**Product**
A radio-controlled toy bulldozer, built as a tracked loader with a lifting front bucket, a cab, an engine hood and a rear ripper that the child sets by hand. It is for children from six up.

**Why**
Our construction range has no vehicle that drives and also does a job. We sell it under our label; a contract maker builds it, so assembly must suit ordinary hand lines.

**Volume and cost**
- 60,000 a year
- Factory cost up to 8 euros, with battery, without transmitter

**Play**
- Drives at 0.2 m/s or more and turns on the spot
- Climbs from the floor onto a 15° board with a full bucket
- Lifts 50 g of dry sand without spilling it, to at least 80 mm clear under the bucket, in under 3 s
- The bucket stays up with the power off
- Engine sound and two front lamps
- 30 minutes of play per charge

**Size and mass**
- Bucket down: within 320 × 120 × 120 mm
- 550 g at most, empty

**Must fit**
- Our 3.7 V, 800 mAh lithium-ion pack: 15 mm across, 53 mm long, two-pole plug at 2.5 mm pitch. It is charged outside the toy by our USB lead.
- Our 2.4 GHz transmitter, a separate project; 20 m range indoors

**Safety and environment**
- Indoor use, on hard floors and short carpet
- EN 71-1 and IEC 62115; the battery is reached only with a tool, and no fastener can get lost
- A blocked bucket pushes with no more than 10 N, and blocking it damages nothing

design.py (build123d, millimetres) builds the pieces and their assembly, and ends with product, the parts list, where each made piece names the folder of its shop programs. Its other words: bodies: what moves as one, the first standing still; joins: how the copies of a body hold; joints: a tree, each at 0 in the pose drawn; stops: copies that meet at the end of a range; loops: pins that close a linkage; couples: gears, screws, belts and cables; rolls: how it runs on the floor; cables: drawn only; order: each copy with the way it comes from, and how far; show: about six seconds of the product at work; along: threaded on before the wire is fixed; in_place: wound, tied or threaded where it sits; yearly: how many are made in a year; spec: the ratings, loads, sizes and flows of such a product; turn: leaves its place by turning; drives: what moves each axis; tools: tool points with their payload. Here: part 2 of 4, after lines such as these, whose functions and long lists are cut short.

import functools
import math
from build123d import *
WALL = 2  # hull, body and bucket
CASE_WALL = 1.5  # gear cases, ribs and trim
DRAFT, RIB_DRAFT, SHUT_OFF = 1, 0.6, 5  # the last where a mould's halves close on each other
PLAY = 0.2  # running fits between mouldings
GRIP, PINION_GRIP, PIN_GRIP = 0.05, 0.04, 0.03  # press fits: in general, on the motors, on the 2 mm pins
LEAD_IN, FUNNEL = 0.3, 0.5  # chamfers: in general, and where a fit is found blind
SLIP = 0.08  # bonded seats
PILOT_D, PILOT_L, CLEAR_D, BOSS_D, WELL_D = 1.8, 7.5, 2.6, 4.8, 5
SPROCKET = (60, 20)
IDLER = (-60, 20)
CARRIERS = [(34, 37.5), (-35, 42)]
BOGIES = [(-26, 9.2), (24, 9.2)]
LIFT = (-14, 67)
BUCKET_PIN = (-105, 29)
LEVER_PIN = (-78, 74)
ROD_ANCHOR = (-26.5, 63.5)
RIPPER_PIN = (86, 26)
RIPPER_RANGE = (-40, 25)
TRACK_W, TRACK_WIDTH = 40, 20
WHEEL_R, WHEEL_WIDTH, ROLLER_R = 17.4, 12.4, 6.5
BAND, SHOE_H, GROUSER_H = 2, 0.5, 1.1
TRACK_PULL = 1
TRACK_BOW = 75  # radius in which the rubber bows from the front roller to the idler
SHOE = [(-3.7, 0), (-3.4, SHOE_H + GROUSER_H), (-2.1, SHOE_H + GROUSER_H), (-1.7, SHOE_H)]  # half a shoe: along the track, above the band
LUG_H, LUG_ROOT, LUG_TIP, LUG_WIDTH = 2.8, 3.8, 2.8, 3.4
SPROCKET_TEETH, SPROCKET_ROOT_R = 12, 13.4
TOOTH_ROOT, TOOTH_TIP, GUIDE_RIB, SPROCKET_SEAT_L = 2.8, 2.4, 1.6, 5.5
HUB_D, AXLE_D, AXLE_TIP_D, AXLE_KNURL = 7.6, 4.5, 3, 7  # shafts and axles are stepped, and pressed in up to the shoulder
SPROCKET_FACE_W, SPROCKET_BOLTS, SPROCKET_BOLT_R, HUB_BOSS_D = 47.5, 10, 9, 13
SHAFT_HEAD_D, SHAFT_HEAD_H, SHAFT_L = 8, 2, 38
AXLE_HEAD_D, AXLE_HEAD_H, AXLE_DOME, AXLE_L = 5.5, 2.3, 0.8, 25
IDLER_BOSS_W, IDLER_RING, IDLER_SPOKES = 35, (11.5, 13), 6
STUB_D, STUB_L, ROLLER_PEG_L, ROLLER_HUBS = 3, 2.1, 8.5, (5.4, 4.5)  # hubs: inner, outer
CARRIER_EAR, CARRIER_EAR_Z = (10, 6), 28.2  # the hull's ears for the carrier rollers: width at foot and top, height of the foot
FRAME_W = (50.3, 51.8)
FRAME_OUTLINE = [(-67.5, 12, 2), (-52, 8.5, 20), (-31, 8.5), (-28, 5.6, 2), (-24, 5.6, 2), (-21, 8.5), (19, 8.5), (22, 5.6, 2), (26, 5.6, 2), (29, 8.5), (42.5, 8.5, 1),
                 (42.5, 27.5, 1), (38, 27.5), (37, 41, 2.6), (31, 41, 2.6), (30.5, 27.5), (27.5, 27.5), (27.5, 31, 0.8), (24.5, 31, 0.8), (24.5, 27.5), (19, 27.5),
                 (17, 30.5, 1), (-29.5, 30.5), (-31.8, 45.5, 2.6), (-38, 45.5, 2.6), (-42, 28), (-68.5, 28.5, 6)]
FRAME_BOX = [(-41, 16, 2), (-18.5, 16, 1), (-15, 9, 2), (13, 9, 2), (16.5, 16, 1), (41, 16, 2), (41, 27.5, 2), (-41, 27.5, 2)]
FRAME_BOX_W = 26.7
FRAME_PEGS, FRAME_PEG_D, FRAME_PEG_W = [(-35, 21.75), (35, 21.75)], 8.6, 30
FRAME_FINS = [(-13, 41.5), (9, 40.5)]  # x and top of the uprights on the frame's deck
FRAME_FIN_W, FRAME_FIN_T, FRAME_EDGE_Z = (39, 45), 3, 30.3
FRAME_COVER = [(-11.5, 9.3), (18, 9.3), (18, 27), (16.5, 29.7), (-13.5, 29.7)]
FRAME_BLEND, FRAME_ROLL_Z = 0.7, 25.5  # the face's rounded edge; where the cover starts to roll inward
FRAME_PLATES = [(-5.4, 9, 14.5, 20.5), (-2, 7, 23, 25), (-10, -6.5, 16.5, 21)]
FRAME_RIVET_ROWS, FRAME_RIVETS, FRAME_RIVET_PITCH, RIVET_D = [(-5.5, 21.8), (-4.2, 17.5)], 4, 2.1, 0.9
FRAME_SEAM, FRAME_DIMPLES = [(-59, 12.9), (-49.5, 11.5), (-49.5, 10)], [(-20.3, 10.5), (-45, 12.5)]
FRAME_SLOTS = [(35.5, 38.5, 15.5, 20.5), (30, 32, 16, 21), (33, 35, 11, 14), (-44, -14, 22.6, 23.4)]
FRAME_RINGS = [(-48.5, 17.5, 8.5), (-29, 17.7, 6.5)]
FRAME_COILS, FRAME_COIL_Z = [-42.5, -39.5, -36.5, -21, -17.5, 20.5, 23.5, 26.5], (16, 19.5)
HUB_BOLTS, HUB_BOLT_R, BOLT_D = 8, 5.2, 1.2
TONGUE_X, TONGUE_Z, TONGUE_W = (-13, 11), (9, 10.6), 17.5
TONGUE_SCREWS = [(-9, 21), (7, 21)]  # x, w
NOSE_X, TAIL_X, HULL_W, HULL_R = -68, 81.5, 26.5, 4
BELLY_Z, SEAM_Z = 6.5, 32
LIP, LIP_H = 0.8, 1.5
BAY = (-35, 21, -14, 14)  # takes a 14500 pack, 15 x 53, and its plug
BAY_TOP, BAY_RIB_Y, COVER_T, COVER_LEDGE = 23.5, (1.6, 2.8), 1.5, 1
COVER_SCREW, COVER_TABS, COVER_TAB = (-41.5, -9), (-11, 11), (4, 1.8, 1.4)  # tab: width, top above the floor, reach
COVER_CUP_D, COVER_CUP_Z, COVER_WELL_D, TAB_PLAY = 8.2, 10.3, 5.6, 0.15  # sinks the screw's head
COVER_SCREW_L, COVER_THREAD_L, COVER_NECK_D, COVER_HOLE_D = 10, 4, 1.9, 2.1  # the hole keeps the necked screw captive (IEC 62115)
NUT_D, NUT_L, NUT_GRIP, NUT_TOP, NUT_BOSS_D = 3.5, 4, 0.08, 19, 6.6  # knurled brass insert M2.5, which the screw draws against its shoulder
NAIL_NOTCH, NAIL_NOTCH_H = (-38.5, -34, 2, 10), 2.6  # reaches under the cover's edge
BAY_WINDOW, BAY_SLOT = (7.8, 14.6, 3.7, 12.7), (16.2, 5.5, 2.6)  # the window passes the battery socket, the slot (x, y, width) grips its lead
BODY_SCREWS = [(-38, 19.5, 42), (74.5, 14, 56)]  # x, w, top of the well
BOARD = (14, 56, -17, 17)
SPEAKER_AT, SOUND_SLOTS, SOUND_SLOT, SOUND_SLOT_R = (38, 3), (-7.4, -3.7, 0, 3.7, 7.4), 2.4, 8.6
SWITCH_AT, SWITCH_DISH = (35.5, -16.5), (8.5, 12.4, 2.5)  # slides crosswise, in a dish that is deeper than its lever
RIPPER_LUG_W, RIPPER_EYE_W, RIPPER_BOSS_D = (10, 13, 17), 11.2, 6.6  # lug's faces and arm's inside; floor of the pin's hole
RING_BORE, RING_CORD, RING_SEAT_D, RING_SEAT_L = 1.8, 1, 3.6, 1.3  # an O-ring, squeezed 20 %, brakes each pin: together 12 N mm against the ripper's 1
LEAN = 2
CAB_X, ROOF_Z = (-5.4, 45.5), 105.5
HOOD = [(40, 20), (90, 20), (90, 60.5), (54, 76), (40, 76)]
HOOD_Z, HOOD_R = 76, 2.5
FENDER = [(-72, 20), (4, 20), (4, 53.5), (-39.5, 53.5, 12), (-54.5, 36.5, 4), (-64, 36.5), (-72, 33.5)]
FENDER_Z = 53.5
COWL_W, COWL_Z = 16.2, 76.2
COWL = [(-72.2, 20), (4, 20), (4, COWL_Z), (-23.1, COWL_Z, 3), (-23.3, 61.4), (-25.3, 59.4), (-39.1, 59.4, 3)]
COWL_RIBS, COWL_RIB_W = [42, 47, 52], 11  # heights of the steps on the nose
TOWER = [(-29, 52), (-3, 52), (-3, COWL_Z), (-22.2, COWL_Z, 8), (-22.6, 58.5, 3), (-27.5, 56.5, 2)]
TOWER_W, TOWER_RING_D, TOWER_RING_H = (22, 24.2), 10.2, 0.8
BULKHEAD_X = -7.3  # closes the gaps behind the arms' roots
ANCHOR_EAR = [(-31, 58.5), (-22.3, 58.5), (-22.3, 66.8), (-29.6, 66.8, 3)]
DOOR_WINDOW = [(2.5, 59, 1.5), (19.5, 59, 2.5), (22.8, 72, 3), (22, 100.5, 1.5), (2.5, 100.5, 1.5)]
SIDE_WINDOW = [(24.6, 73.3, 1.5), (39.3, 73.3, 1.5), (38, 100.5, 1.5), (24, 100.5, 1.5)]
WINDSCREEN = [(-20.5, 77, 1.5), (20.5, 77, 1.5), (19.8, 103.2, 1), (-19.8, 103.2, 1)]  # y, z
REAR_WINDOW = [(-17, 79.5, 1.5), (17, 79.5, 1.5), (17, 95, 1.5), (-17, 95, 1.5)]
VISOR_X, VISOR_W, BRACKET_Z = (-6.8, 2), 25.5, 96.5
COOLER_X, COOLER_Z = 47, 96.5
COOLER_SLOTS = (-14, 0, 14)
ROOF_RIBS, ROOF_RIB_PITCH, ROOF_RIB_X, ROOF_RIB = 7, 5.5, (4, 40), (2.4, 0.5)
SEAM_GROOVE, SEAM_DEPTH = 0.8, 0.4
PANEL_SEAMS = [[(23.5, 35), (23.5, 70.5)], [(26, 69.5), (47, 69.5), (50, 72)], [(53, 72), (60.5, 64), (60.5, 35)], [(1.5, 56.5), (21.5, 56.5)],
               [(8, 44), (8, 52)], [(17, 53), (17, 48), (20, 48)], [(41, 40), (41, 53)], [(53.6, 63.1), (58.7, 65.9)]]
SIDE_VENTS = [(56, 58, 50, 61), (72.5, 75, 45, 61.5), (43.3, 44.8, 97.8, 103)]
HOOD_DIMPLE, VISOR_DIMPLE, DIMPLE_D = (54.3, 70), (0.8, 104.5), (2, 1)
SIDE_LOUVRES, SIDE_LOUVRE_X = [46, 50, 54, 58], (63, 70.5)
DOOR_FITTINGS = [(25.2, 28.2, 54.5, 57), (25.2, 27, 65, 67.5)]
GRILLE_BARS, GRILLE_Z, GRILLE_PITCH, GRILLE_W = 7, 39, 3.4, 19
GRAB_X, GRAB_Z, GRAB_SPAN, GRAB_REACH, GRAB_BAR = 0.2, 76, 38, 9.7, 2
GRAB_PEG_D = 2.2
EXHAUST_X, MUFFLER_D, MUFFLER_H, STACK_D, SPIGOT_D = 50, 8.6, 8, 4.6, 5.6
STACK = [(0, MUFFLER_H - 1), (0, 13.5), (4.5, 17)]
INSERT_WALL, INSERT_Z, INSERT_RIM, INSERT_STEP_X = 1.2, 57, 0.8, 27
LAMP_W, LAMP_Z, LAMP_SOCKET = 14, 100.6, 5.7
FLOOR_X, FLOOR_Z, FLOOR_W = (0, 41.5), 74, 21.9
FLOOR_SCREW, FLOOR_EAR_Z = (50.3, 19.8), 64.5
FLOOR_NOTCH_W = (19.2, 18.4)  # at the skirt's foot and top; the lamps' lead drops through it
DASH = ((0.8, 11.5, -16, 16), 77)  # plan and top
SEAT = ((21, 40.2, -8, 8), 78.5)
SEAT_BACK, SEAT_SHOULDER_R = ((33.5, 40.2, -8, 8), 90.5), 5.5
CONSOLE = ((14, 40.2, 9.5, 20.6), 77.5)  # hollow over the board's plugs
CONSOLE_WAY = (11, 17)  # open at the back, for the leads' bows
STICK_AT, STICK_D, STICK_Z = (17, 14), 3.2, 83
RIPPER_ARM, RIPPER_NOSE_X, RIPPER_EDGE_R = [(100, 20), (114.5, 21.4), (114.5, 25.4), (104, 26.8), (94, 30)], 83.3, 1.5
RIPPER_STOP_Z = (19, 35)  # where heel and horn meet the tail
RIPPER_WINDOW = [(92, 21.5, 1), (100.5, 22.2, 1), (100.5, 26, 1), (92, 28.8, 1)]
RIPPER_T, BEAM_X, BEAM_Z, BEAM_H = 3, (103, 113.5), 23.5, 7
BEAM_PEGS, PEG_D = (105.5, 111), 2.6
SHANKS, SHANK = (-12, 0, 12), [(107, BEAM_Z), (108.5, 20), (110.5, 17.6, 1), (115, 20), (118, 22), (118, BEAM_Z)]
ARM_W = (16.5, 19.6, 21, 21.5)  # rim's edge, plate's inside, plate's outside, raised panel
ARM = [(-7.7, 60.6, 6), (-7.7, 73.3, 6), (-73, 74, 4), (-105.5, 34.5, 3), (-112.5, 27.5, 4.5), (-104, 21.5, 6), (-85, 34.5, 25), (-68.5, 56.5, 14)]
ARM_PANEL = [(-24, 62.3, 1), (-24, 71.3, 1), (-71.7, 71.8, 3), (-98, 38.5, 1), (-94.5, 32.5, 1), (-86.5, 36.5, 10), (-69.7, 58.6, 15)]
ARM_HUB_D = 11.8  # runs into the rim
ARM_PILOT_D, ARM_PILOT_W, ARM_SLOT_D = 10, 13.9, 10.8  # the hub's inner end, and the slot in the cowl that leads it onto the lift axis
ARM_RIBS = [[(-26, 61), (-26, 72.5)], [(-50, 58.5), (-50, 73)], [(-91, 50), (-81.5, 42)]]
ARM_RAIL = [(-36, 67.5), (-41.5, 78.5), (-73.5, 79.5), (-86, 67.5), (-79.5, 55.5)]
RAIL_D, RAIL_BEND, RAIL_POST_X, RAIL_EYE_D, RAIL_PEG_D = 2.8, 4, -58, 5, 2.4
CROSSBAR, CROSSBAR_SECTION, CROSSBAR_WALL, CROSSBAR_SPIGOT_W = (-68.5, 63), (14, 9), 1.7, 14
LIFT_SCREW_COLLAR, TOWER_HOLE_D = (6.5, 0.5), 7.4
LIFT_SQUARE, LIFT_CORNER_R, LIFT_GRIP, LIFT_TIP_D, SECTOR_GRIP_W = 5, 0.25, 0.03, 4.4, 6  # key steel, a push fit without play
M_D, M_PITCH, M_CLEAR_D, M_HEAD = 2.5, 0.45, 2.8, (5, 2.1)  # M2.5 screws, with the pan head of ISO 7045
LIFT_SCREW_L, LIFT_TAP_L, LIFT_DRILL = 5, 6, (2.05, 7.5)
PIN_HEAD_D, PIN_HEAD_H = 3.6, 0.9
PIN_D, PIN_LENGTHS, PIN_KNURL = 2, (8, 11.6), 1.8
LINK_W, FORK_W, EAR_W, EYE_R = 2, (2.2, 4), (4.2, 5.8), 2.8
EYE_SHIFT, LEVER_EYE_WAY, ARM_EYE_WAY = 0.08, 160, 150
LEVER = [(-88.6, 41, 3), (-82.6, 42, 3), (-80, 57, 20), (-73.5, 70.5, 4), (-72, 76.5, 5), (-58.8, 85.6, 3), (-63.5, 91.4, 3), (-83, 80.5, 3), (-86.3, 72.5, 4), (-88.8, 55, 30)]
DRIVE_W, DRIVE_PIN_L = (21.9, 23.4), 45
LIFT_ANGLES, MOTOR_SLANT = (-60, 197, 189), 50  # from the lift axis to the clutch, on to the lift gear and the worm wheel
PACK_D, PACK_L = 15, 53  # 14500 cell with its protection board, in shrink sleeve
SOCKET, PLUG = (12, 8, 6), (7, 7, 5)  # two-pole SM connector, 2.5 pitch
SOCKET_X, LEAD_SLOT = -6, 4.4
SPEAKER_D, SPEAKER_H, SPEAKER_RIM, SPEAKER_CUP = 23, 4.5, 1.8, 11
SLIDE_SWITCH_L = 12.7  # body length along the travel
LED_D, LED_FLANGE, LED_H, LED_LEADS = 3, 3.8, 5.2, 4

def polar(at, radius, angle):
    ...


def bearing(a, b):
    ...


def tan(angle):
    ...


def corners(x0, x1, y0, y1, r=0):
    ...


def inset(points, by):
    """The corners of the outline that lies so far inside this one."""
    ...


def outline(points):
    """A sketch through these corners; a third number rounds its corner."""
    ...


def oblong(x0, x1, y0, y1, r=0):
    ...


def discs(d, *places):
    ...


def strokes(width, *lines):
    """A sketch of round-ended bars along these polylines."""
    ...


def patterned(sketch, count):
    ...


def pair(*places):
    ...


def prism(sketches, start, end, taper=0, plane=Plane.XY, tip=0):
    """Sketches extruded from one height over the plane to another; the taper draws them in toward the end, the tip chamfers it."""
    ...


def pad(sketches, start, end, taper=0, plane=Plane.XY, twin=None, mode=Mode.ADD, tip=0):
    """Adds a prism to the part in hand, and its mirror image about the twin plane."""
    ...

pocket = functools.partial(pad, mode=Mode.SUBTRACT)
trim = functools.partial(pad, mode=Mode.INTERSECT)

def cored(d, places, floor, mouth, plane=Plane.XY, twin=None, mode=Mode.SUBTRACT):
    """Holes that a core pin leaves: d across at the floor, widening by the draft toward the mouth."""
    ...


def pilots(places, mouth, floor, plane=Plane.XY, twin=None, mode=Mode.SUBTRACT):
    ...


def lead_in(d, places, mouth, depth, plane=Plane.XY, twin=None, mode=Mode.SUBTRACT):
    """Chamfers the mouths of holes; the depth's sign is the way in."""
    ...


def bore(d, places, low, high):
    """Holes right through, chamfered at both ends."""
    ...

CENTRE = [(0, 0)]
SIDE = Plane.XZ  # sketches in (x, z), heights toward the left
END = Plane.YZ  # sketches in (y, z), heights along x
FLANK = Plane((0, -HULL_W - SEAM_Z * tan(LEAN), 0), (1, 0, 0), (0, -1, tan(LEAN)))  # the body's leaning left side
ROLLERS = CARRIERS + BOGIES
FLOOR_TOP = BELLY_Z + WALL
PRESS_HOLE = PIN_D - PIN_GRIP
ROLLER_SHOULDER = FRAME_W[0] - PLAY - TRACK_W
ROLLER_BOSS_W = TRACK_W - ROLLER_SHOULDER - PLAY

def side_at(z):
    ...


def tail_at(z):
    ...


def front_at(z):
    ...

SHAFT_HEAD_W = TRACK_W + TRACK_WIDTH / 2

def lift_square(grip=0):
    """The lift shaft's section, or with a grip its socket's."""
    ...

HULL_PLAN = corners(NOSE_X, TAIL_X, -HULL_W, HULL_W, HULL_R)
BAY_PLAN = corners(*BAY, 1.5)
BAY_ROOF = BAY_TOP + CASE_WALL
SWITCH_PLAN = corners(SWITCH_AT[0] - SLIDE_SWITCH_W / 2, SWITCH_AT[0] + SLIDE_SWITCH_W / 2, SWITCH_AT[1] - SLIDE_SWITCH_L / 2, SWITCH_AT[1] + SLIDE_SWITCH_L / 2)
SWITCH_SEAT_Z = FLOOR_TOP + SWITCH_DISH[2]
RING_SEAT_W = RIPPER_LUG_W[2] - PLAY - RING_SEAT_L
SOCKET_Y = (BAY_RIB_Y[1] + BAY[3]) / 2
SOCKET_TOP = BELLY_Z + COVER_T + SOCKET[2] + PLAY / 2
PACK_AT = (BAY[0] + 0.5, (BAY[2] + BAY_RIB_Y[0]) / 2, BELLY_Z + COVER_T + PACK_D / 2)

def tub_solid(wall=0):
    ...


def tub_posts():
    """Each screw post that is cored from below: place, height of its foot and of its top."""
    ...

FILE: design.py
def tub_underside():
    """What is hollowed out from below: bay, switch dish, recesses for the frames' tongues, screw wells and the posts' cores."""
    with BuildPart() as hollows:
        pad(outline(BAY_PLAN), BELLY_Z, BAY_TOP, DRAFT)
        x, y, _ = PACK_AT
        pocket([oblong(BAY[0] + 10, BAY[1] + 1, *BAY_RIB_Y), oblong(x + PACK_L + PLAY, BAY[1] + 1, y - 0.6, y + 0.6)], BAY_TOP, BELLY_Z + 6, RIB_DRAFT)
        for x, gap in ((SOCKET_X - PLUG[0] - 0.6, LEAD_SLOT), (SOCKET_X + 3, SOCKET[1] + PLAY), (SOCKET_X + 9, SOCKET[1] + PLAY), (SOCKET_X + SOCKET[0] + 0.6, LEAD_SLOT)):
            with BuildPart(mode=Mode.SUBTRACT):  # saddles in which the cover holds plug and socket
                pad(oblong(x - 0.6, x + 0.6, BAY_RIB_Y[0] + PLAY, BAY[3] + 1), BAY_TOP, FLOOR_TOP + 1, RIB_DRAFT)
                pocket(oblong(x - 1, x + 1, SOCKET_Y - gap / 2, SOCKET_Y + gap / 2), SOCKET_TOP + PLAY / 2, FLOOR_TOP, -RIB_DRAFT)
        pad(outline(cover_plan()), BELLY_Z, BELLY_Z + COVER_T)
        pad(discs(COVER_CUP_D + 2 * PLAY, COVER_SCREW), BELLY_Z + COVER_T, COVER_CUP_Z, DRAFT)
        pad([oblong(BAY[1] - 1, BAY[1] + WALL, y - COVER_TAB[0] / 2 - PLAY, y + COVER_TAB[0] / 2 + PLAY) for y in COVER_TABS], BELLY_Z, FLOOR_TOP + COVER_TAB[1] + 1, DRAFT)
        pad(oblong(TONGUE_X[0] - 2.6, TONGUE_X[1] + 2.6, TONGUE_W - 0.3, HULL_W + 2, 1), BELLY_Z, TONGUE_Z[1], DRAFT, twin=SIDE)
        for x, w, top in BODY_SCREWS:
            pad(discs(WELL_D + 2 * (top - BELLY_Z) * tan(RIB_DRAFT), *pair((x, w))), BELLY_Z, top - WALL, RIB_DRAFT)
        for at, base, top in tub_posts():
            pad(discs(2.4 + 2 * (top - base - PILOT_L) * tan(RIB_DRAFT), at), base, top - PILOT_L - 1, RIB_DRAFT)
        pad(discs(M_CLEAR_D, COVER_SCREW), COVER_CUP_Z, NUT_TOP - NUT_L)
        lead_in(M_CLEAR_D, [COVER_SCREW], COVER_CUP_Z, FUNNEL, mode=Mode.ADD)
        pad(oblong(*NAIL_NOTCH, 1), BELLY_Z, BELLY_Z + NAIL_NOTCH_H, DRAFT)
        wide, long, deep = SWITCH_DISH
        pad(Pos(*SWITCH_AT) * oblong(-wide / 2, wide / 2, -long / 2, long / 2, 2), BELLY_Z, BELLY_Z + deep, 15)
        pilots(pair(*TONGUE_SCREWS), TONGUE_Z[1], TONGUE_Z[1] + PILOT_L, mode=Mode.ADD)
    return hollows.part


def cover_plan():
    x0, x1, y0, y1 = (size + way * COVER_LEDGE for size, way in zip(BAY, (-1, 1, -1, 1)))
    (x, y), ear = COVER_SCREW, COVER_CUP_D / 2 + 2 * PLAY
    return [(x1, y0, 2), (x1, y1, 2), (x0, y1, 2), (x0, y + ear, 0.8), (x - ear, y + ear, 4), (x - ear, y0, 4)]


def make_chassis_tub():
    with BuildPart() as tub:
        add(tub_solid())
        add(tub_solid(WALL), mode=Mode.SUBTRACT)
        with BuildPart():  # the lip that locates the body
            pad(outline(inset(HULL_PLAN, WALL - LIP)), SEAM_Z, SEAM_Z + LIP_H, tip=LEAD_IN)
            pocket(outline(inset(HULL_PLAN, WALL)), SEAM_Z, SEAM_Z + LIP_H)
        # battery bay, seats of the track frames, wells and posts
        pad(outline(inset(BAY_PLAN, -WALL)), BELLY_Z, BAY_ROOF, DRAFT)
        (x, y), ear = COVER_SCREW, COVER_CUP_D / 2 + WALL
        pad(oblong(x - ear, BAY[0] + 0.5, BAY[2] - COVER_LEDGE - CASE_WALL, y + ear, 3), BELLY_Z, COVER_CUP_Z + CASE_WALL, DRAFT)
        pad(discs(NUT_BOSS_D, COVER_SCREW), COVER_CUP_Z, NUT_TOP, RIB_DRAFT)
        pad(outline(inset(corners(*NAIL_NOTCH, 1), -CASE_WALL)), BELLY_Z, BELLY_Z + NAIL_NOTCH_H + CASE_WALL, DRAFT)
        pad(oblong(TONGUE_X[0] - 4.2, TONGUE_X[1] + 4.2, BAY[3] + 1, HULL_W - 1), BELLY_Z, TONGUE_Z[1] + 1.8, DRAFT, twin=SIDE)
        pad(discs(BOSS_D + 0.3, *pair(*TONGUE_SCREWS)), TONGUE_Z[1], TONGUE_Z[1] + PILOT_L + 1, DRAFT)
        for x, w, top in BODY_SCREWS:
            pad(discs(WELL_D + 2.4 + 2 * (top - BELLY_Z) * tan(RIB_DRAFT), *pair((x, w))), BELLY_Z, top, RIB_DRAFT)
        (front, front_w, _), (rear, rear_w, _) = BODY_SCREWS
        pad([oblong(front - 2, front + 2, front_w, HULL_W - 1), oblong(rear, TAIL_X - 1, rear_w - 2, rear_w + 2)], FLOOR_TOP, SEAM_Z, RIB_DRAFT, twin=SIDE)
        for at, base, top in tub_posts():
            pad(discs(BOSS_D + 0.2 + 2 * (top - base) * tan(RIB_DRAFT), at), base, top, RIB_DRAFT)
        # speaker ring and switch pocket
        pad(discs(SPEAKER_D + 2.6, SPEAKER_AT), FLOOR_TOP, FLOOR_TOP + 1.6)
        pocket(discs(SPEAKER_D + PLAY, SPEAKER_AT), FLOOR_TOP, FLOOR_TOP + 1.6)
        lead_in(SPEAKER_D + PLAY, [SPEAKER_AT], FLOOR_TOP + 1.6, -LEAD_IN)
        (x, y), rim, pit = SWITCH_AT, SWITCH_SEAT_Z + 3, outline(inset(SWITCH_PLAN, -PLAY / 2))
        pad(oblong(x - 6, x + 6, 1 - HULL_W, y + SLIDE_SWITCH_L / 2 + 1.4, 1), FLOOR_TOP, rim, RIB_DRAFT)
        pocket(pit, SWITCH_SEAT_Z, rim)
        pocket(pit, rim - LEAD_IN, rim, -45)
        pocket(outline(inset(SWITCH_PLAN, 1.4)), BELLY_Z, SWITCH_SEAT_Z)
        slots = [[(x, way * math.sqrt(SOUND_SLOT_R**2 - x**2)) for way in (-1, 1)] for x in SOUND_SLOTS]
        pocket(Pos(*SPEAKER_AT) * strokes(SOUND_SLOT, *slots), BELLY_Z, FLOOR_TOP, DRAFT)
        # outside: idler bosses, roller pegs, frame pegs, ripper lugs
        wall = HULL_W - 1
        pad(discs(HUB_D + 0.2, IDLER), wall, IDLER_BOSS_W, RIB_DRAFT, SIDE, SIDE)
        pad(discs(STUB_D + 1.4, *BOGIES), wall, ROLLER_BOSS_W, RIB_DRAFT, SIDE, SIDE)
        for x, z in CARRIERS:
            with BuildPart():
                foot_w, top_w = (width / 2 for width in CARRIER_EAR)
                ear = [(x - foot_w, CARRIER_EAR_Z, 1), (x + foot_w, CARRIER_EAR_Z, 1), (x + top_w, z + top_w, 2.8), (x - top_w, z + top_w, 2.8)]
                pad(outline(ear), wall, ROLLER_BOSS_W, RIB_DRAFT, SIDE, SIDE)
                pocket(oblong(x - 10, x + 10, -HULL_W - PLAY, HULL_W + PLAY), SEAM_Z, z + 10, -RIB_DRAFT)
        pad(discs(STUB_D, *ROLLERS), ROLLER_BOSS_W, ROLLER_BOSS_W + ROLLER_PEG_L, RIB_DRAFT, SIDE, SIDE, tip=FUNNEL)
        pad(discs(FRAME_PEG_D, *FRAME_PEGS), wall, FRAME_PEG_W, RIB_DRAFT, SIDE, SIDE, tip=FUNNEL)
        pocket(discs(FRAME_PEG_D - 3, *FRAME_PEGS), FRAME_PEG_W, HULL_W, RIB_DRAFT, SIDE, SIDE)
        for at, d, mouth in ((IDLER, AXLE_TIP_D - GRIP, IDLER_BOSS_W), (SPROCKET, AXLE_D + 0.3, HULL_W)):
            pocket(discs(d, at), mouth, HULL_W - WALL - 1, 0, SIDE, SIDE)
            lead_in(d, [at], mouth, -LEAD_IN if at == IDLER else -FUNNEL, SIDE, SIDE)
        (inside, outside, arm), (x, z) = RIPPER_LUG_W, RIPPER_PIN
        with BuildPart():
            pad(outline([(TAIL_X - 1, z - 9), (x + 3.7, z - 4.2, 3), (x + 3.7, SEAM_Z), (TAIL_X - 1, SEAM_Z)]), inside - 0.3, outside, 0, SIDE, SIDE)
            pocket(oblong(TAIL_X - 3, x + 6, -inside, inside), BELLY_Z, SEAM_Z, RIB_DRAFT)
        pad(discs(RIPPER_BOSS_D, RIPPER_PIN), outside, arm - PLAY, RIB_DRAFT, SIDE, SIDE, tip=FUNNEL)
        pocket(discs(PIN_D + PLAY, RIPPER_PIN), RIPPER_EYE_W, arm, 0, SIDE, SIDE)
        pocket(discs(RING_SEAT_D, RIPPER_PIN), RING_SEAT_W, arm, 0, SIDE, SIDE)
        lead_in(RING_SEAT_D, [RIPPER_PIN], arm - PLAY, -LEAD_IN, SIDE, SIDE)
        # from below, then the holes from above
        add(tub_underside(), mode=Mode.SUBTRACT)
        x, y, width = BAY_SLOT
        pocket([oblong(*BAY_WINDOW, 0.6), strokes(width, [(x - width, y), (x, y)])], BAY_TOP, BAY_ROOF)
        pocket(discs(NUT_D - NUT_GRIP, COVER_SCREW), NUT_TOP - NUT_L, NUT_TOP)
        lead_in(NUT_D - NUT_GRIP, [COVER_SCREW], NUT_TOP, -LEAD_IN)
        for x, w, top in BODY_SCREWS:
            pocket(discs(CLEAR_D, *pair((x, w))), top - WALL, top)
        for at, _, top in tub_posts():
            pilots([at], top, top - PILOT_L)
    return tub.part


def make_battery_cover():
    width, thick, reach = COVER_TAB
    edge, top = BAY[1] + COVER_LEDGE - PLAY, BELLY_Z + COVER_T
    with BuildPart() as cover:
        pad(outline(inset(cover_plan(), PLAY)), BELLY_Z, top)
        tab = outline([(edge - 2.2, top), (edge, top), (edge, FLOOR_TOP + TAB_PLAY), (BAY[1] + WALL + reach, FLOOR_TOP + TAB_PLAY), (BAY[1] + WALL + reach, FLOOR_TOP + thick), (edge - 1.2, FLOOR_TOP + thick)])
        for y in COVER_TABS:
            pad(tab, -y - width / 2, -y + width / 2, plane=SIDE)
        pad(discs(COVER_CUP_D, COVER_SCREW), top, COVER_CUP_Z, DRAFT, tip=LEAD_IN)
        pocket(discs(COVER_WELL_D, COVER_SCREW), BELLY_Z, COVER_CUP_Z - COVER_T)
        pocket(discs(COVER_HOLE_D, COVER_SCREW), BELLY_Z, COVER_CUP_Z)
        lead_in(COVER_HOLE_D, [COVER_SCREW], COVER_CUP_Z - COVER_T, LEAD_IN)
    return cover.part


def cab_plan(wall=0):
    return outline(inset(corners(*CAB_X, -HULL_W, HULL_W), wall))


def body_solid(wall=0):
    """The body's outer shape, or with a wall the room inside it."""
    hull = prism(outline(inset(HULL_PLAN, wall)), SEAM_Z, HOOD_Z + 2, LEAN)
    with BuildPart() as solid:
        pad(cab_plan(wall), SEAM_Z, ROOF_Z - wall, LEAN)
        with BuildPart() as hood:
            add(hull)
            trim(outline(inset(HOOD, wall)), -HULL_W, HULL_W, plane=SIDE)
            if not wall:
                fillet(hood.edges().filter_by(lambda e: e.bounding_box().min.Z > HOOD[2][1] and e.center().X > HOOD[0][0] + 1 and abs(e.center().Y) + e.center().X > 60), HOOD_R)
        with BuildPart():
            add(hull)
            trim(outline(inset(FENDER, wall)), -HULL_W, HULL_W, plane=SIDE)
        with BuildPart():
            pad(oblong(NOSE_X + 2 * WALL, 0, wall - COWL_W, COWL_W - wall), SEAM_Z, COWL_Z, RIB_DRAFT)
            trim(outline(inset(COWL, wall)), -HULL_W, HULL_W, plane=SIDE)
        pad(outline(inset(corners(BULKHEAD_X, 4, -TOWER_W[0] - 1, TOWER_W[0] + 1), wall)), FENDER_Z - 4, COWL_Z - wall, RIB_DRAFT)
    return solid.part


def side_windows(rim=0):
    return [outline(inset(window, rim)) for window in (DOOR_WINDOW, SIDE_WINDOW)]


GRAB_PEGS = [(GRAB_X, GRAB_Z + way * GRAB_SPAN / 2) for way in (-1, 1)]
GRILLE = Plane((TAIL_X + SEAM_Z * tan(LEAN), 0, 0), (0, 1, 0), (1, 0, tan(LEAN)))  # the hood's leaning back


def arm_slot():
    """The way of the left arm's pilot through the cowl's corner; it flares toward the front."""
    (x, z), r, reach = LIFT, ARM_SLOT_D / 2, LIFT[0] - NOSE_X + 15
    mouth = r + reach * tan(LEAN)
    return prism([discs(ARM_SLOT_D, LIFT), outline([(x, z - r), (x, z + r), (x - reach, z + mouth), (x - reach, z - mouth)])], ARM_PILOT_W - 0.3, COWL_W + PLAY, plane=SIDE)


def make_body():
    with BuildPart() as body:
        add(body_solid())
        # towers that guard the arms' roots, and the tilt rod's ears
        with BuildPart():
            pad(outline(TOWER), TOWER_W[0] - 1, TOWER_W[1], 0, SIDE, SIDE)
            pocket(oblong(NOSE_X, 4, -TOWER_W[0] - 0.1, TOWER_W[0] + 0.1), COWL_Z + 1, FENDER_Z - 3, RIB_DRAFT)
            pad(discs(TOWER_RING_D, LIFT), TOWER_W[1], TOWER_W[1] + TOWER_RING_H, 20, SIDE, SIDE)
        with BuildPart():
            pad(oblong(-34, -20, FORK_W[0] - 0.05, FORK_W[1] + 0.05), ANCHOR_EAR[0][1], COWL_Z, RIB_DRAFT, twin=SIDE)
            trim(outline(ANCHOR_EAR), -HULL_W, HULL_W, plane=SIDE)
        for z in COWL_RIBS:
            x = COWL[-1][0] - (COWL[-1][1] - z) / tan(MOTOR_SLANT)
            pad(oblong(x - 1.8, x + 0.6, -COWL_RIB_W, COWL_RIB_W, 0.5), z - 2.4, z, 3)
        # roof: visor on two brackets, cooler box, ribs
        pad(outline([(VISOR_X[0], ROOF_Z), (VISOR_X[1], ROOF_Z), (VISOR_X[1], ROOF_Z - WALL), (VISOR_X[0], ROOF_Z - 1.7)]), -VISOR_W, VISOR_W, plane=SIDE)
        with BuildPart() as bracket:
            loft([Plane.XY.offset(ROOF_Z - 1.7) * oblong(VISOR_X[0] + 0.3, VISOR_X[1], VISOR_W - 4.2, VISOR_W),
                  Plane.XY.offset(BRACKET_Z) * oblong(front_at(BRACKET_Z), front_at(BRACKET_Z) + 1, side_at(BRACKET_Z) - 1.5, side_at(BRACKET_Z))], ruled=True)
            mirror(about=SIDE)
        with BuildPart():
            pad(oblong(CAB_X[1] - 8, COOLER_X + 2.5, -HULL_W, HULL_W), SEAM_Z, ROOF_Z, LEAN)
            trim(outline([(CAB_X[1] - 4, COOLER_Z - 0.3), (COOLER_X, COOLER_Z), (COOLER_X, ROOF_Z), (CAB_X[1] - 4, ROOF_Z)]), -HULL_W, HULL_W, plane=SIDE)
        pocket([oblong(y - 6, y + 6, COOLER_Z + 1.8, ROOF_Z - WALL, 1) for y in COOLER_SLOTS], COOLER_X, COOLER_X - 3, 2, END)
        ribs = [(k - (ROOF_RIBS - 1) / 2) * ROOF_RIB_PITCH for k in range(ROOF_RIBS)]
        pad(strokes(ROOF_RIB[0], *[[(x, y) for x in ROOF_RIB_X] for y in ribs]), ROOF_Z, ROOF_Z + ROOF_RIB[1], 20)
        add(body_solid(WALL), mode=Mode.SUBTRACT)
        pocket(outline(inset(HULL_PLAN, WALL - LIP - PLAY)), SEAM_Z, SEAM_Z + LIP_H + PLAY)
        # screw bosses
        with BuildPart():
            for x, w, z in [*BODY_SCREWS, (*FLOOR_SCREW, FLOOR_EAR_Z + CASE_WALL)]:
                pad(discs(BOSS_D - 0.2, *pair((x, w))), z, HOOD_Z, -RIB_DRAFT)
                pilots(pair((x, w)), z, z + PILOT_L)
            add(body_solid(WALL / 2), mode=Mode.INTERSECT)
        # windows, seams and vents
        pocket(side_windows(), 0, -WALL - 0.5, 3, FLANK, SIDE)
        pocket(outline(WINDSCREEN), CAB_X[0], 0, 0, END)
        pocket(outline(REAR_WINDOW), CAB_X[1], CAB_X[1] - 5, 0, END)
        pocket(strokes(SEAM_GROOVE, *PANEL_SEAMS), 0, -SEAM_DEPTH, 0, FLANK, SIDE)
        pocket([oblong(*vent, 0.6) for vent in SIDE_VENTS] + [oblong(*SIDE_LOUVRE_X, z - 0.7, z + 0.7, 0.6) for z in SIDE_LOUVRES], 0, -0.6, 5, FLANK, SIDE)
        pocket(discs(DIMPLE_D[0], HOOD_DIMPLE), 0, -0.6, 5, FLANK, SIDE)
        pocket(discs(DIMPLE_D[1], VISOR_DIMPLE), VISOR_W, VISOR_W - SEAM_DEPTH, 5, SIDE, SIDE)
        pad([oblong(*fitting, 0.6) for fitting in DOOR_FITTINGS], 0, 0.6, 5, FLANK, SIDE)
        pocket([oblong(-GRILLE_W, GRILLE_W, z - 0.9, z + 0.9, 0.6) for z in (GRILLE_Z + k * GRILLE_PITCH for k in range(GRILLE_BARS))], 0, -0.6, 5, GRILLE)
        # holes
        pocket(discs(GRAB_PEG_D + SLIP, *GRAB_PEGS), 0, -WALL - 0.1, 0, FLANK, SIDE)
        pocket(discs(TOWER_HOLE_D, LIFT), HULL_W, TOWER_W[0] - 1, 0, SIDE, SIDE)
        add([arm_slot(), arm_slot().mirror(SIDE)], mode=Mode.SUBTRACT)
        pocket(discs(PRESS_HOLE, ROD_ANCHOR), -FORK_W[1] - 1, FORK_W[1] + 1, 0, SIDE)
        lead_in(PRESS_HOLE, [ROD_ANCHOR], FORK_W[1] + 0.1, -LEAD_IN - 0.1, SIDE, SIDE)
        pocket(discs(SPIGOT_D + SLIP, (EXHAUST_X, 0)), HOOD_Z, HOOD_Z - WALL)
    return body.part


INSERT_TOP = ROOF_Z - WALL - 0.1
LAMP_X = front_at(LAMP_Z) + WALL + PLAY + LAMP_SOCKET
NOTCH = [(1 - COWL_W, INSERT_Z), (COWL_W - 1, INSERT_Z), (COWL_W - 2.2, FLOOR_Z), (2.2 - COWL_W, FLOOR_Z)]  # clears the lift gearbox


def console_way(wall=0):
    (inner, outer), top = CONSOLE_WAY, CONSOLE[1] - CASE_WALL
    return outline(inset([(inner, INSERT_Z), (outer, INSERT_Z), (outer - 0.4, top), (inner + 0.4, top)], wall))


def insert_solid(wall=0):
    return prism(cab_plan(WALL + PLAY + wall), SEAM_Z, INSERT_TOP, LEAN)


def insert_reliefs():
    """What the insert's skirt lacks: it steps up over the hood, over the lift gearbox and behind the consoles."""
    with BuildPart() as reliefs:
        pad(outline([(CAB_X[0], 0), (CAB_X[1], 0), (CAB_X[1], FLOOR_Z), (INSERT_STEP_X + 1, FLOOR_Z - 3), (INSERT_STEP_X, INSERT_Z), (CAB_X[0], INSERT_Z)]), -HULL_W, HULL_W, plane=SIDE)
        pad(outline([(CAB_X[1] - 7.5, INSERT_Z), (CAB_X[1], INSERT_Z), (CAB_X[1], FLOOR_Z), (CAB_X[1] - 7, FLOOR_Z)]), -HULL_W, HULL_W, plane=SIDE)
        pad(console_way(-0.5), CAB_X[1] - 7, CAB_X[1], plane=END, twin=SIDE)
        pad(outline(NOTCH), CAB_X[0], DASH[0][0] + CASE_WALL + PLAY, plane=END)
    return reliefs.part


def make_window_insert():
    with BuildPart() as insert:
        add(insert_solid())
        add(insert_solid(INSERT_WALL), mode=Mode.SUBTRACT)
        pad(oblong(front_at(INSERT_TOP) + WALL + 0.8, LAMP_X + 0.03, LAMP_W - 3.4, LAMP_W + 3.4), INSERT_TOP, LAMP_Z - 2.9, RIB_DRAFT, twin=SIDE)
        add(insert_reliefs(), mode=Mode.SUBTRACT)
        pocket(side_windows(INSERT_RIM), -WALL, -WALL - 2, 3, FLANK, SIDE)
        pocket(outline(inset([(y, min(z, LAMP_Z - 2.1), r) for y, z, r in WINDSCREEN], INSERT_RIM)), CAB_X[0], 1.5, 0, END)
        pocket(outline(inset(REAR_WINDOW, INSERT_RIM)), CAB_X[1], CAB_X[1] - 7, 0, END)
        pocket(discs(LED_D + SLIP, (-LAMP_W, LAMP_Z), (LAMP_W, LAMP_Z)), CAB_X[0], LAMP_X + 1, 0, END)
    return insert.part


def floor_solid(wall=0):
    """The cab floor with dash, seat and consoles, or with a wall the room under them."""
    with BuildPart() as solid:
        pad(outline(inset(corners(FLOOR_X[0] - 0.5, FLOOR_X[1] + 0.5, -FLOOR_W, FLOOR_W, 1), wall)), INSERT_Z, FLOOR_Z - wall, LEAN)
        for plan, top, twin in ((*DASH, None), (*SEAT, None), (*CONSOLE, SIDE)):
            pad(outline(inset(corners(*plan, 2.6), wall)), FLOOR_Z - wall, top - wall, LEAN, twin=twin)
        (x0, x1, _, half), top = SEAT_BACK
        with BuildPart():
            pad(outline(inset(corners(*SEAT_BACK[0], 2.6), wall)), FLOOR_Z - wall, top, LEAN)
            trim(outline(inset([(-half - 1, INSERT_Z), (half + 1, INSERT_Z), (half - 1, top, SEAT_SHOULDER_R), (1 - half, top, SEAT_SHOULDER_R)], wall)), x0, x1, plane=END)
    return solid.part


def floor_step(reach=TAIL_X):
    return prism(outline([(INSERT_STEP_X, INSERT_Z), (reach, INSERT_Z), (reach, FLOOR_EAR_Z), (INSERT_STEP_X + 1, FLOOR_EAR_Z)]), -reach, reach, plane=SIDE)


def floor_reliefs():
    """What the floor's skirt lacks: it steps up to the ears, and clears the lift gearbox, the board and its leads."""
    with BuildPart() as reliefs:
        add(floor_step())
        low, high = FLOOR_NOTCH_W
        pad(outline([(-low, INSERT_Z), (low, INSERT_Z), (high, FLOOR_Z), (-high, FLOOR_Z)]), CAB_X[0], DASH[0][0] + CASE_WALL + PLAY, plane=END)
        pad(outline([(-BOARD[3], INSERT_Z), (BOARD[3], INSERT_Z), (BOARD[3] - 1, FLOOR_Z - CASE_WALL), (1 - BOARD[3], FLOOR_Z - CASE_WALL)]), FLOOR_X[1] - 2, FLOOR_X[1] + 2, plane=END)
        pad(console_way(), FLOOR_X[1] - 4, FLOOR_X[1] + 2, plane=END, twin=SIDE)
    return reliefs.part


def make_cab_floor():
    x, w = FLOOR_SCREW
    with BuildPart() as floor:
        add(floor_solid())
        pad(discs(STICK_D, *pair(STICK_AT)), CONSOLE[1], STICK_Z, 4)
        add(floor_solid(CASE_WALL), mode=Mode.SUBTRACT)
        add(floor_reliefs(), mode=Mode.SUBTRACT)
        pad(outline([(FLOOR_X[1] - 0.8, w - 2.7), (x + 3, w - 2.7, 2), (x + 3, w + 2.7, 2), (x - 4, w + 2.7), (FLOOR_X[1] - 0.8, w + 1)]), FLOOR_EAR_Z, FLOOR_EAR_Z + CASE_WALL, twin=SIDE)
        pocket(discs(CLEAR_D, *pair(FLOOR_SCREW)), FLOOR_EAR_Z, FLOOR_Z)
    return floor.part

def make_grab_rail():
    half = GRAB_SPAN / 2
    loop = [(0, -half - GRAB_BAR / 2), (0, half + GRAB_BAR / 2), (-GRAB_REACH, half + GRAB_BAR / 2, 4), (-GRAB_REACH, -half - GRAB_BAR / 2, 4)]
    with BuildPart() as rail:
        pad(outline(loop), 0, GRAB_BAR)
        pocket(outline([(1, -half + GRAB_BAR / 2), (1, half - GRAB_BAR / 2), *inset(loop, GRAB_BAR)[2:]]), 0, GRAB_BAR)
        pad(strokes(GRAB_BAR, [(1 - GRAB_REACH, 0), (-2.5, 0)]), 0, GRAB_BAR)
        pad(discs(GRAB_BAR + 1.2, (0, -half), (0, half)), 0, GRAB_BAR)
        pad(discs(GRAB_PEG_D, (0, -half), (0, half)), 0, -WALL + 0.1)
        chamfer(rail.edges().group_by(Axis.Z)[0], LEAD_IN)
    return rail.part


def make_exhaust():
    with BuildLine(SIDE) as pipe:
        FilletPolyline(*STACK, radius=4)
    with BuildPart() as exhaust:
        pad(discs(MUFFLER_D), 0, MUFFLER_H)
        fillet(exhaust.edges().sort_by(Axis.Z)[-1], 1.5)
        sweep(Plane.XY.offset(STACK[0][1]) * discs(STACK_D), pipe.line)
        pad(discs(SPIGOT_D), 0, -WALL - 0.5)
        chamfer(exhaust.edges().group_by(Axis.Z)[0], LEAD_IN)
        pocket(discs(SPIGOT_D - 2), -WALL - 0.5, MUFFLER_H - WALL, DRAFT)
    return exhaust.part


def ripper_stop(z, angle):
    """The corner of the ripper's arm that meets the tail at this height when it is swung so far."""
    touch = (tail_at(z) + RIPPER_EDGE_R, z)
    return polar(RIPPER_PIN, math.dist(RIPPER_PIN, touch), bearing(RIPPER_PIN, touch) - angle)


def make_ripper_arm():
    heel, horn = (ripper_stop(z, angle) for z, angle in zip(RIPPER_STOP_Z, RIPPER_RANGE))
    with BuildSketch() as plate:
        add(outline([heel, *RIPPER_ARM, horn, (RIPPER_NOSE_X, RIPPER_PIN[1])]))
        offset(amount=RIPPER_EDGE_R)
    with BuildPart() as arm:
        extrude(plate.sketch, RIPPER_T / 2, both=True)
        pocket(outline(RIPPER_WINDOW), -RIPPER_T, RIPPER_T)
        bore(PRESS_HOLE, [RIPPER_PIN], -RIPPER_T / 2, RIPPER_T / 2)
        bore(PEG_D + SLIP, [(x, BEAM_Z) for x in BEAM_PEGS], -RIPPER_T / 2, RIPPER_T / 2)
    return arm.part


def make_ripper_beam():
    w = RIPPER_LUG_W[2]
    plan = corners(*BEAM_X, -w, w, 0.8)
    with BuildPart() as beam:
        pad(outline(plan), BEAM_Z, BEAM_Z + BEAM_H / 2, RIB_DRAFT)
        pad(outline(plan), BEAM_Z, BEAM_Z - BEAM_H / 2, RIB_DRAFT)
        with BuildPart():
            pad([oblong(BEAM_X[0], SHANK[-1][0] + 1, y - 1.5, y + 1.5) for y in SHANKS], BEAM_Z, BELLY_Z, DRAFT)
            trim(outline(SHANK), -w, w, plane=SIDE)
        pad(discs(PEG_D, *[(x, BEAM_Z) for x in BEAM_PEGS]), w - 1, w + RIPPER_T, 0, SIDE, SIDE)
        chamfer(beam.edges().group_by(Axis.Y)[0] + beam.edges().group_by(Axis.Y)[-1], LEAD_IN)
        cell = (2 * w - CASE_WALL) / 4
        pocket([oblong(BEAM_X[0] + 1.8, BEAM_X[1] - 1.8, k * cell + 0.8, (k + 1) * cell - 0.8, 1) for k in range(-2, 2)], BEAM_Z + BEAM_H / 2, BEAM_Z - BEAM_H / 2 + WALL, DRAFT)
    return beam.part


# ================================================================ running gear, in the side view with z outward
BELT_WHEEL_R, BELT_ROLLER_R = WHEEL_R - TRACK_PULL, ROLLER_R - TRACK_PULL


@functools.cache
def track_path():
    """The belt's inner face, anticlockwise from the bottom of the sprocket."""
    a, b = TRACK_BOW - BELT_ROLLER_R, TRACK_BOW - BELT_WHEEL_R
    span = math.dist(CARRIERS[1], IDLER)
    bow = polar(CARRIERS[1], a, bearing(CARRIERS[1], IDLER) + math.degrees(math.acos((a * a + span * span - b * b) / (2 * a * span))))
    rounds = [(SPROCKET, BELT_WHEEL_R), (CARRIERS[0], BELT_ROLLER_R), (CARRIERS[1], BELT_ROLLER_R), (bow, TRACK_BOW), (IDLER, BELT_WHEEL_R)]
    leaves = [(bearing(p, q) - math.degrees(math.acos(max(-1, min(1, (r - s) / math.dist(p, q)))))) for (p, r), (q, s) in zip(rounds, rounds[1:] + rounds[:1])]
    edges, point = [], polar(*rounds[0], leaves[-1])
    for k, (at, radius) in enumerate(rounds):
        middle = leaves[k - 1] + (leaves[k] - leaves[k - 1]) % 360 / 2
        edges.append(Edge.make_three_point_arc(point, polar(at, radius, middle), point := polar(at, radius, leaves[k])))
        if math.dist(point, onward := polar(*rounds[(k + 1) % len(rounds)], leaves[k])) > 0.01:
            edges.append(Edge.make_line(point, point := onward))
    return edges


def along_track(s, out):
    """The point so far along the belt's middle fibre, and so far outside its inner face."""
    lengths = [e.length * (1 + BAND / 2 / e.radius if e.geom_type == GeomType.CIRCLE else 1) for e in track_path()]
    s %= sum(lengths)
    for edge, length in zip(track_path(), lengths):
        if s <= length:
            point = edge @ (s / length) + (edge % (s / length)).cross(Vector(0, 0, 1)) * out
            return point.X, point.Y
        s -= length


TRACK_L = sum(e.length for e in track_path()) + math.pi * BAND
SHOES = round((TRACK_L + 2 * math.pi * TRACK_PULL) / (2 * math.pi * (WHEEL_R + BAND / 2) / SPROCKET_TEETH))  # stretched, their pitch is the sprocket's
FIRST_LUG = (BELT_WHEEL_R + BAND / 2) * math.pi / 2  # at the back of the sprocket
RING_R = TRACK_L / (2 * math.pi) - BAND / 2


def along_ring(s, out):
    """The same point on the free belt, which is round."""
    return polar((0, 0), RING_R + out, 360 * s / TRACK_L)


def belt_room(along, out):
    """All that lies less than so far outside the belt's inner face."""
    return outline([along(k * TRACK_L / SHOES / 2, out) for k in range(2 * SHOES)])


def belt(along, inner_face):
    marks = [FIRST_LUG + k * TRACK_L / SHOES for k in range(SHOES)]
    shoe = SHOE + [(-s, h) for s, h in reversed(SHOE)]
    lug = [(-LUG_ROOT / 2, 0.4), (-LUG_TIP / 2, -LUG_H), (LUG_TIP / 2, -LUG_H), (LUG_ROOT / 2, 0.4)]
    with BuildSketch() as band:
        add(outline([along(mark + s, BAND + h) for mark in marks for s, h in shoe]))
        make_face(inner_face, mode=Mode.SUBTRACT)
    with BuildPart() as track:
        extrude(band.sketch, TRACK_WIDTH / 2, both=True)
        pad([outline([along(mark + s, h) for s, h in lug]) for mark in marks], TRACK_WIDTH / 2 - LUG_WIDTH, TRACK_WIDTH / 2, twin=Plane.XY)
    return track.part


def free_track():
    """The belt as it is cured in series."""
    return belt(along_ring, [Edge.make_circle(RING_R)])


def make_track():
    """The belt as it lies on the wheels."""
    return belt(along_track, track_path())


def make_sprocket():
    """Long teeth drive the belt's lugs; the lugs straddle the short ribs between them."""
    half, face = TRACK_WIDTH / 2, SPROCKET_FACE_W - TRACK_W
    rib = lambda root, tip: outline([(SPROCKET_ROOT_R - 0.6, -root / 2), (WHEEL_R, -tip / 2, 0.5), (WHEEL_R, tip / 2, 0.5), (SPROCKET_ROOT_R - 0.6, root / 2)])
    with BuildPart() as sprocket:
        pad([discs(2 * SPROCKET_ROOT_R), patterned(rib(TOOTH_ROOT, TOOTH_TIP).rotate(Axis.Z, 180 / SPROCKET_TEETH), SPROCKET_TEETH)], 0, half, RIB_DRAFT, twin=Plane.XY)
        pad(patterned(rib(GUIDE_RIB, GUIDE_RIB), SPROCKET_TEETH), 0, WHEEL_WIDTH / 2, RIB_DRAFT, twin=Plane.XY)
        pocket(discs(2 * SPROCKET_ROOT_R - 3.4), half, face)
        pocket(discs(2 * SPROCKET_ROOT_R - 3.4), -half, face - WALL, RIB_DRAFT)
        pad(discs(HUB_D), face - WALL, HULL_W + 0.3 - TRACK_W, RIB_DRAFT)
        pad(discs(HUB_BOSS_D), face, half, 35)
        pad(patterned(discs(1.6, (SPROCKET_BOLT_R, 0)), SPROCKET_BOLTS), face, face + 1, 5)
        Hole((AXLE_D - GRIP) / 2)
        lead_in(AXLE_D - GRIP, CENTRE, half, -LEAD_IN)
        cored(AXLE_D + 0.1, CENTRE, half - SPROCKET_SEAT_L, HULL_W - TRACK_W)
    return sprocket.part


def make_idler():
    half = WHEEL_WIDTH / 2
    face, rim = half - 1, WHEEL_R - 1.9
    with BuildPart() as idler:
        pad(discs(2 * WHEEL_R), -half, half, RIB_DRAFT, tip=LEAD_IN)
        pocket(discs(2 * rim), -half, face - WALL, RIB_DRAFT)
        pocket(discs(2 * rim - 0.4), half, face)
        pad(discs(2 * IDLER_RING[1]), face, half + 1)
        pocket(discs(2 * IDLER_RING[0]), face, half + 1)
        pad(discs(HUB_D), face, FRAME_W[0] - PLAY - TRACK_W, RIB_DRAFT)
        pad(discs(HUB_D), face - WALL, IDLER_BOSS_W + PLAY - TRACK_W, RIB_DRAFT)
        pad(patterned(oblong(HUB_D / 2 - 0.5, rim + 0.3, -0.6, 0.6), IDLER_SPOKES), face - WALL, -1, RIB_DRAFT)
        for end in (-half, FRAME_W[0] - TRACK_W):
            cored(AXLE_D + 0.15, CENTRE, face - WALL, end)
        lead_in(AXLE_D + 0.15, CENTRE, FRAME_W[0] - PLAY - TRACK_W, -LEAD_IN)
    return idler.part


def make_roller():
    """Runs on a peg of the hull, which holds it level until the frame takes its stub."""
    half = WHEEL_WIDTH / 2
    with BuildPart() as roller:
        pad(discs(2 * ROLLER_R), 0, half, RIB_DRAFT, twin=Plane.XY)
        pocket(discs(2 * ROLLER_R - 2.8), half, 0.8, DRAFT, twin=Plane.XY)
        for d, end in zip(ROLLER_HUBS, (-ROLLER_SHOULDER, ROLLER_SHOULDER)):
            pad(discs(d), 0, end, RIB_DRAFT)
        pad(discs(STUB_D), ROLLER_SHOULDER, ROLLER_SHOULDER + STUB_L, tip=FUNNEL)
        pocket(discs(STUB_D + PLAY), -ROLLER_SHOULDER, ROLLER_PEG_L + PLAY - ROLLER_SHOULDER, RIB_DRAFT)
        lead_in(STUB_D + PLAY, CENTRE, -ROLLER_SHOULDER, LEAD_IN)
    return roller.part


def fin_profile(top):
    """An upright on the frame's deck, seen from the front."""
    back, (inside, outside), deck = FRAME_W[0], FRAME_FIN_W, FRAME_BOX[-1][1]
    return outline([(deck - 1, inside), (top - 0.5, inside + 1, 2), (top, outside, 2), (FRAME_EDGE_Z, back - 3, 1), (FRAME_EDGE_Z, back), (deck - 1, back)])


def track_frame(side):
    back, face = FRAME_W
    swell = (back - TONGUE_SCREWS[0][1]) * tan(RIB_DRAFT)
    with BuildPart() as frame:
        pad(outline(FRAME_OUTLINE), back, face)
        fillet(frame.faces().sort_by(Axis.Z)[-1].edges(), FRAME_BLEND)
        pad(outline(FRAME_BOX), back, FRAME_BOX_W, RIB_DRAFT)
        pocket(outline(inset(FRAME_BOX, 1.35)), FRAME_BOX_W, back, RIB_DRAFT)
        pad(oblong(*TONGUE_X, TONGUE_Z[0] - swell, TONGUE_Z[1] + swell), back, TONGUE_W, RIB_DRAFT)
        pocket(discs(CLEAR_D, *TONGUE_SCREWS), 1 - TONGUE_Z[0], -1 - TONGUE_Z[1], plane=SIDE)
        for x, top in FRAME_FINS:
            with BuildPart():
                pad(oblong(x - FRAME_FIN_T / 2, x + FRAME_FIN_T / 2, 0, top + 2), back, FRAME_FIN_W[0], RIB_DRAFT)
                trim(fin_profile(top), x - FRAME_FIN_T, x + FRAME_FIN_T, plane=END)
        # the face: cover with its rolled top, riveted plates, imitation recoil spring, hub bolts
        pad(outline(FRAME_COVER), face, face + 0.5, 20)
        top = FRAME_EDGE_Z + 0.5
        roll = [(FRAME_ROLL_Z, face + 0.55), (top - 2.5, face + 0.4, 9), (top, back + 0.8), (top, face + 1), (FRAME_ROLL_Z, face + 1)]
        pocket(outline(roll), FRAME_COVER[-1][0] - 0.1, FRAME_COVER[1][0] + 0.1, plane=END)
        pad([oblong(*plate, 0.5) for plate in FRAME_PLATES], face + 0.5, face + 0.7)
        pocket(discs(RIVET_D, *[(x + k * FRAME_RIVET_PITCH, z) for x, z in FRAME_RIVET_ROWS for k in range(FRAME_RIVETS)]), face + 0.7, face + 0.1)
        pocket([strokes(0.6, FRAME_SEAM), discs(BOLT_D, *FRAME_DIMPLES)], face, face - SEAM_DEPTH)
        pad(strokes(1.1, *[[(x, z) for z in FRAME_COIL_Z] for x in FRAME_COILS]), face, face + 0.5)
        for x, z, d in FRAME_RINGS:
            pad(discs(d, (x, z)), face, face + 0.6, 10)
            pocket(discs(d - 2.2, (x, z)), face + 0.6, face - 0.4, 10)
            pad(discs(d - 4.4, (x, z)), face - 0.4, face + 0.6, 10)
        pocket([oblong(*slot, 0.3) for slot in FRAME_SLOTS] + [discs(BOLT_D, *[polar(IDLER, HUB_BOLT_R, 360 * (k + 0.5) / HUB_BOLTS) for k in range(HUB_BOLTS)])], face, face - 0.5)
        for d, places in ((STUB_D + PLAY, ROLLERS), (AXLE_HEAD_D + PLAY, [IDLER])):  # the axle's head lies in the frame, and clamps nothing
            pocket(discs(d, *places), back, face + 1)
            lead_in(d, places, back, LEAD_IN)
        lead_in(AXLE_HEAD_D + PLAY, [IDLER], face, -LEAD_IN)
        if side < 0:
            mirror(about=Plane.XY, mode=Mode.REPLACE)
    return frame.part


def make_track_frame_left():
    return track_frame(1)


def make_track_frame_right():
    return track_frame(-1)


def headed_profile(steps, head_d, head_h, dome):
    """Half the section of a pin with a domed head on z = 0, as (r, z). steps: from the tip on, each one's diameter and its end's distance from the head."""
    (d, length), r = steps[0], head_d / 2
    flank = [(0, -length), (d / 2 - 0.3, -length), (d / 2, 0.5 - length)]
    for (small, _), (large, end) in zip(steps, steps[1:]):
        flank += [(small / 2, -end), (large / 2, -end)]
    return flank + [(steps[-1][0] / 2, 0), (r, 0), (r, head_h - dome)], (r * 0.55, head_h - dome * 0.28), (0, head_h)


def headed_pin(*sizes):
    flank, crown, top = headed_profile(*sizes)
    with BuildPart() as pin:
        with BuildSketch(SIDE):
            with BuildLine():
                Polyline(top, *flank)
                ThreePointArc(flank[-1], crown, top)
            make_face()
        revolve(axis=Axis.Z)
    return pin.part


SHAFT = ([(AXLE_TIP_D, SHAFT_L), (AXLE_D, SHAFT_HEAD_W - DRIVE_W[1])], SHAFT_HEAD_D, SHAFT_HEAD_H, 0.6 * SHAFT_HEAD_H)  # stops on the output gear's journal
AXLE = ([(AXLE_TIP_D, AXLE_L), (AXLE_D, FRAME_W[0] - IDLER_BOSS_W)], AXLE_HEAD_D, AXLE_HEAD_H, AXLE_DOME)  # stops on the hull's boss, and leaves the idler its float
SHORT_PIN, LONG_PIN = (([(PIN_D, length)], PIN_HEAD_D, PIN_HEAD_H, 0.6 * PIN_HEAD_H) for length in PIN_LENGTHS)
LIFT_SHAFT_L = 2 * ARM_W[3]


def make_sprocket_shaft():
    return headed_pin(*SHAFT)


def make_idler_axle():
    return headed_pin(*AXLE)


def make_short_pin():
    return headed_pin(*SHORT_PIN)


def make_long_pin():
    return headed_pin(*LONG_PIN)


def make_lift_shaft():
    """Its coned ends find the squares of both arms and the sector; a collared screw at each end keeps it there."""
    end, tip, (drill, depth) = LIFT_SHAFT_L / 2, LIFT_TIP_D / 2, LIFT_DRILL
    with BuildPart() as shaft:
        extrude(lift_square(), end, both=True)
        with BuildSketch(SIDE):
            Polygon((0, 0), (tip + 2, 0), (tip + 2, end - 2), (tip, end), (M_D / 2, end), (M_D / 2, end - LIFT_TAP_L), (drill / 2, end - LIFT_TAP_L), (drill / 2, end - depth),
                    (0, end - depth - drill / 2 * tan(31)), align=None)
            mirror(about=Plane.XZ)
        revolve(axis=Axis.Z, mode=Mode.INTERSECT)
    return shaft.part


# ================================================================ loader, in the side view with z outward
EAR_ANGLE, EAR_L = bearing(CROSSBAR, LEVER_PIN), math.dist(CROSSBAR, LEVER_PIN)
RAIL_W = ARM_W[1] - RAIL_D / 2
RAIL_EYES = [ARM_RAIL[0], ARM_RAIL[-1]]


def crossbar_section(wall=0, at=(0, 0), angle=0):
    with BuildSketch() as section:
        with Locations(at):
            SlotOverall(*(size - 2 * wall for size in CROSSBAR_SECTION), angle)
    return section.sketch


def lift_arm(side):
    rim, inside, outside, panel = ARM_W
    spigot, socket = CROSSBAR_WALL - GRIP / 2, Pos(*LIFT) * lift_square(LIFT_GRIP)
    with BuildPart() as arm:
        pad(outline(ARM), rim, outside, DRAFT)
        pad([outline(ARM_PANEL), discs(10, LIFT), discs(7, BUCKET_PIN)], outside, panel, 20)
        pocket(outline(inset(ARM, CASE_WALL)), rim, inside, DRAFT)
        pad([strokes(1.2, *ARM_RIBS), discs(ARM_HUB_D, LIFT), discs(PIN_D + 3.6, BUCKET_PIN)], inside, rim, DRAFT)
        pocket(strokes(RAIL_D + PLAY, ARM_RAIL[:2], ARM_RAIL[-2:]), rim, inside)
        with BuildPart() as pegs:
            pad(discs(RAIL_PEG_D, *RAIL_EYES), inside, inside - RAIL_D)
            chamfer(pegs.edges().group_by(Axis.Z)[0], LEAD_IN)
        pad(crossbar_section(spigot, CROSSBAR, EAR_ANGLE - 90), inside, CROSSBAR_SPIGOT_W, RIB_DRAFT, tip=LEAD_IN)
        pocket(crossbar_section(spigot + 1.3, CROSSBAR, EAR_ANGLE - 90), CROSSBAR_SPIGOT_W, inside, DRAFT)
        pad(discs(ARM_PILOT_D, LIFT), rim, ARM_PILOT_W, DRAFT, tip=FUNNEL)
        pocket(socket, ARM_PILOT_W, panel)
        for mouth, depth in ((ARM_PILOT_W, LEAD_IN), (panel, -LEAD_IN)):
            pocket(socket, mouth + depth, mouth, -45)
        bore(PIN_D + PLAY, [polar(BUCKET_PIN, EYE_SHIFT, ARM_EYE_WAY)], rim, panel)
        if side < 0:
            mirror(about=Plane.XY, mode=Mode.REPLACE)
    return arm.part


def make_lift_arm_left():
    return lift_arm(1)


def make_lift_arm_right():
    return lift_arm(-1)


def make_crossbar():
    """An oval tube along z, with the tilt lever's ears on +y."""
    end, long = ARM_W[1], CROSSBAR_SECTION[0] / 2
    with BuildPart() as bar:
        extrude(crossbar_section(), end, both=True)
        with BuildPart():
            pad(oblong(-long - 1, long + 1, EAR_W[0] - 0.1, EAR_W[1] + 0.25), 0, -EAR_L - 5, RIB_DRAFT, SIDE, Plane.XY)
            trim(outline([(0.3 - long, 0), (long - 0.3, 0), (3, EAR_L + 3.6, 3.3), (-3, EAR_L + 3.6, 3.3)]), -end, end)
        pocket(crossbar_section(CROSSBAR_WALL), end, 0.8, RIB_DRAFT, twin=Plane.XY)
        pocket(crossbar_section(CROSSBAR_WALL + LEAD_IN), end - 2 * LEAD_IN, end, -45, twin=Plane.XY)
        pocket(discs(PRESS_HOLE, (0, EAR_L)), -end, end)
        lead_in(PRESS_HOLE, [(0, EAR_L)], EAR_W[1] + 0.2, -LEAD_IN - 0.1, twin=Plane.XY)
    return bar.part


def make_arm_rail():
    with BuildLine() as path:
        FilletPolyline(*ARM_RAIL, radius=RAIL_BEND)
    (x0, z0), (x1, z1) = ARM_RAIL[1:3]
    top = z0 + (z1 - z0) * (RAIL_POST_X - x0) / (x1 - x0)
    with BuildPart() as rail:
        sweep(Plane(path.line @ 0, (0, 0, 1), path.line % 0) * discs(RAIL_D - 0.1), path.line)
        pad(discs(RAIL_D - 0.6, (RAIL_POST_X, 0)), -top, -ARM[2][1], plane=SIDE)
        extrude(discs(RAIL_EYE_D, *RAIL_EYES), RAIL_D / 2, both=True)
        pocket(discs(RAIL_PEG_D + SLIP, *RAIL_EYES), -RAIL_D, RAIL_D)
    return rail.part


def lever_gap(beyond=1):
    """The room between the tilt lever's cheeks; it opens toward the back."""
    back, front = LEVER[5][0] + beyond, LEVER[0][0] - 1
    half = FORK_W[0] + (back - front - 1) * tan(RIB_DRAFT)
    return prism(oblong(LEVER[0][1] - 5, LEVER[6][1] + 5, -half, half), back, front, RIB_DRAFT, END)
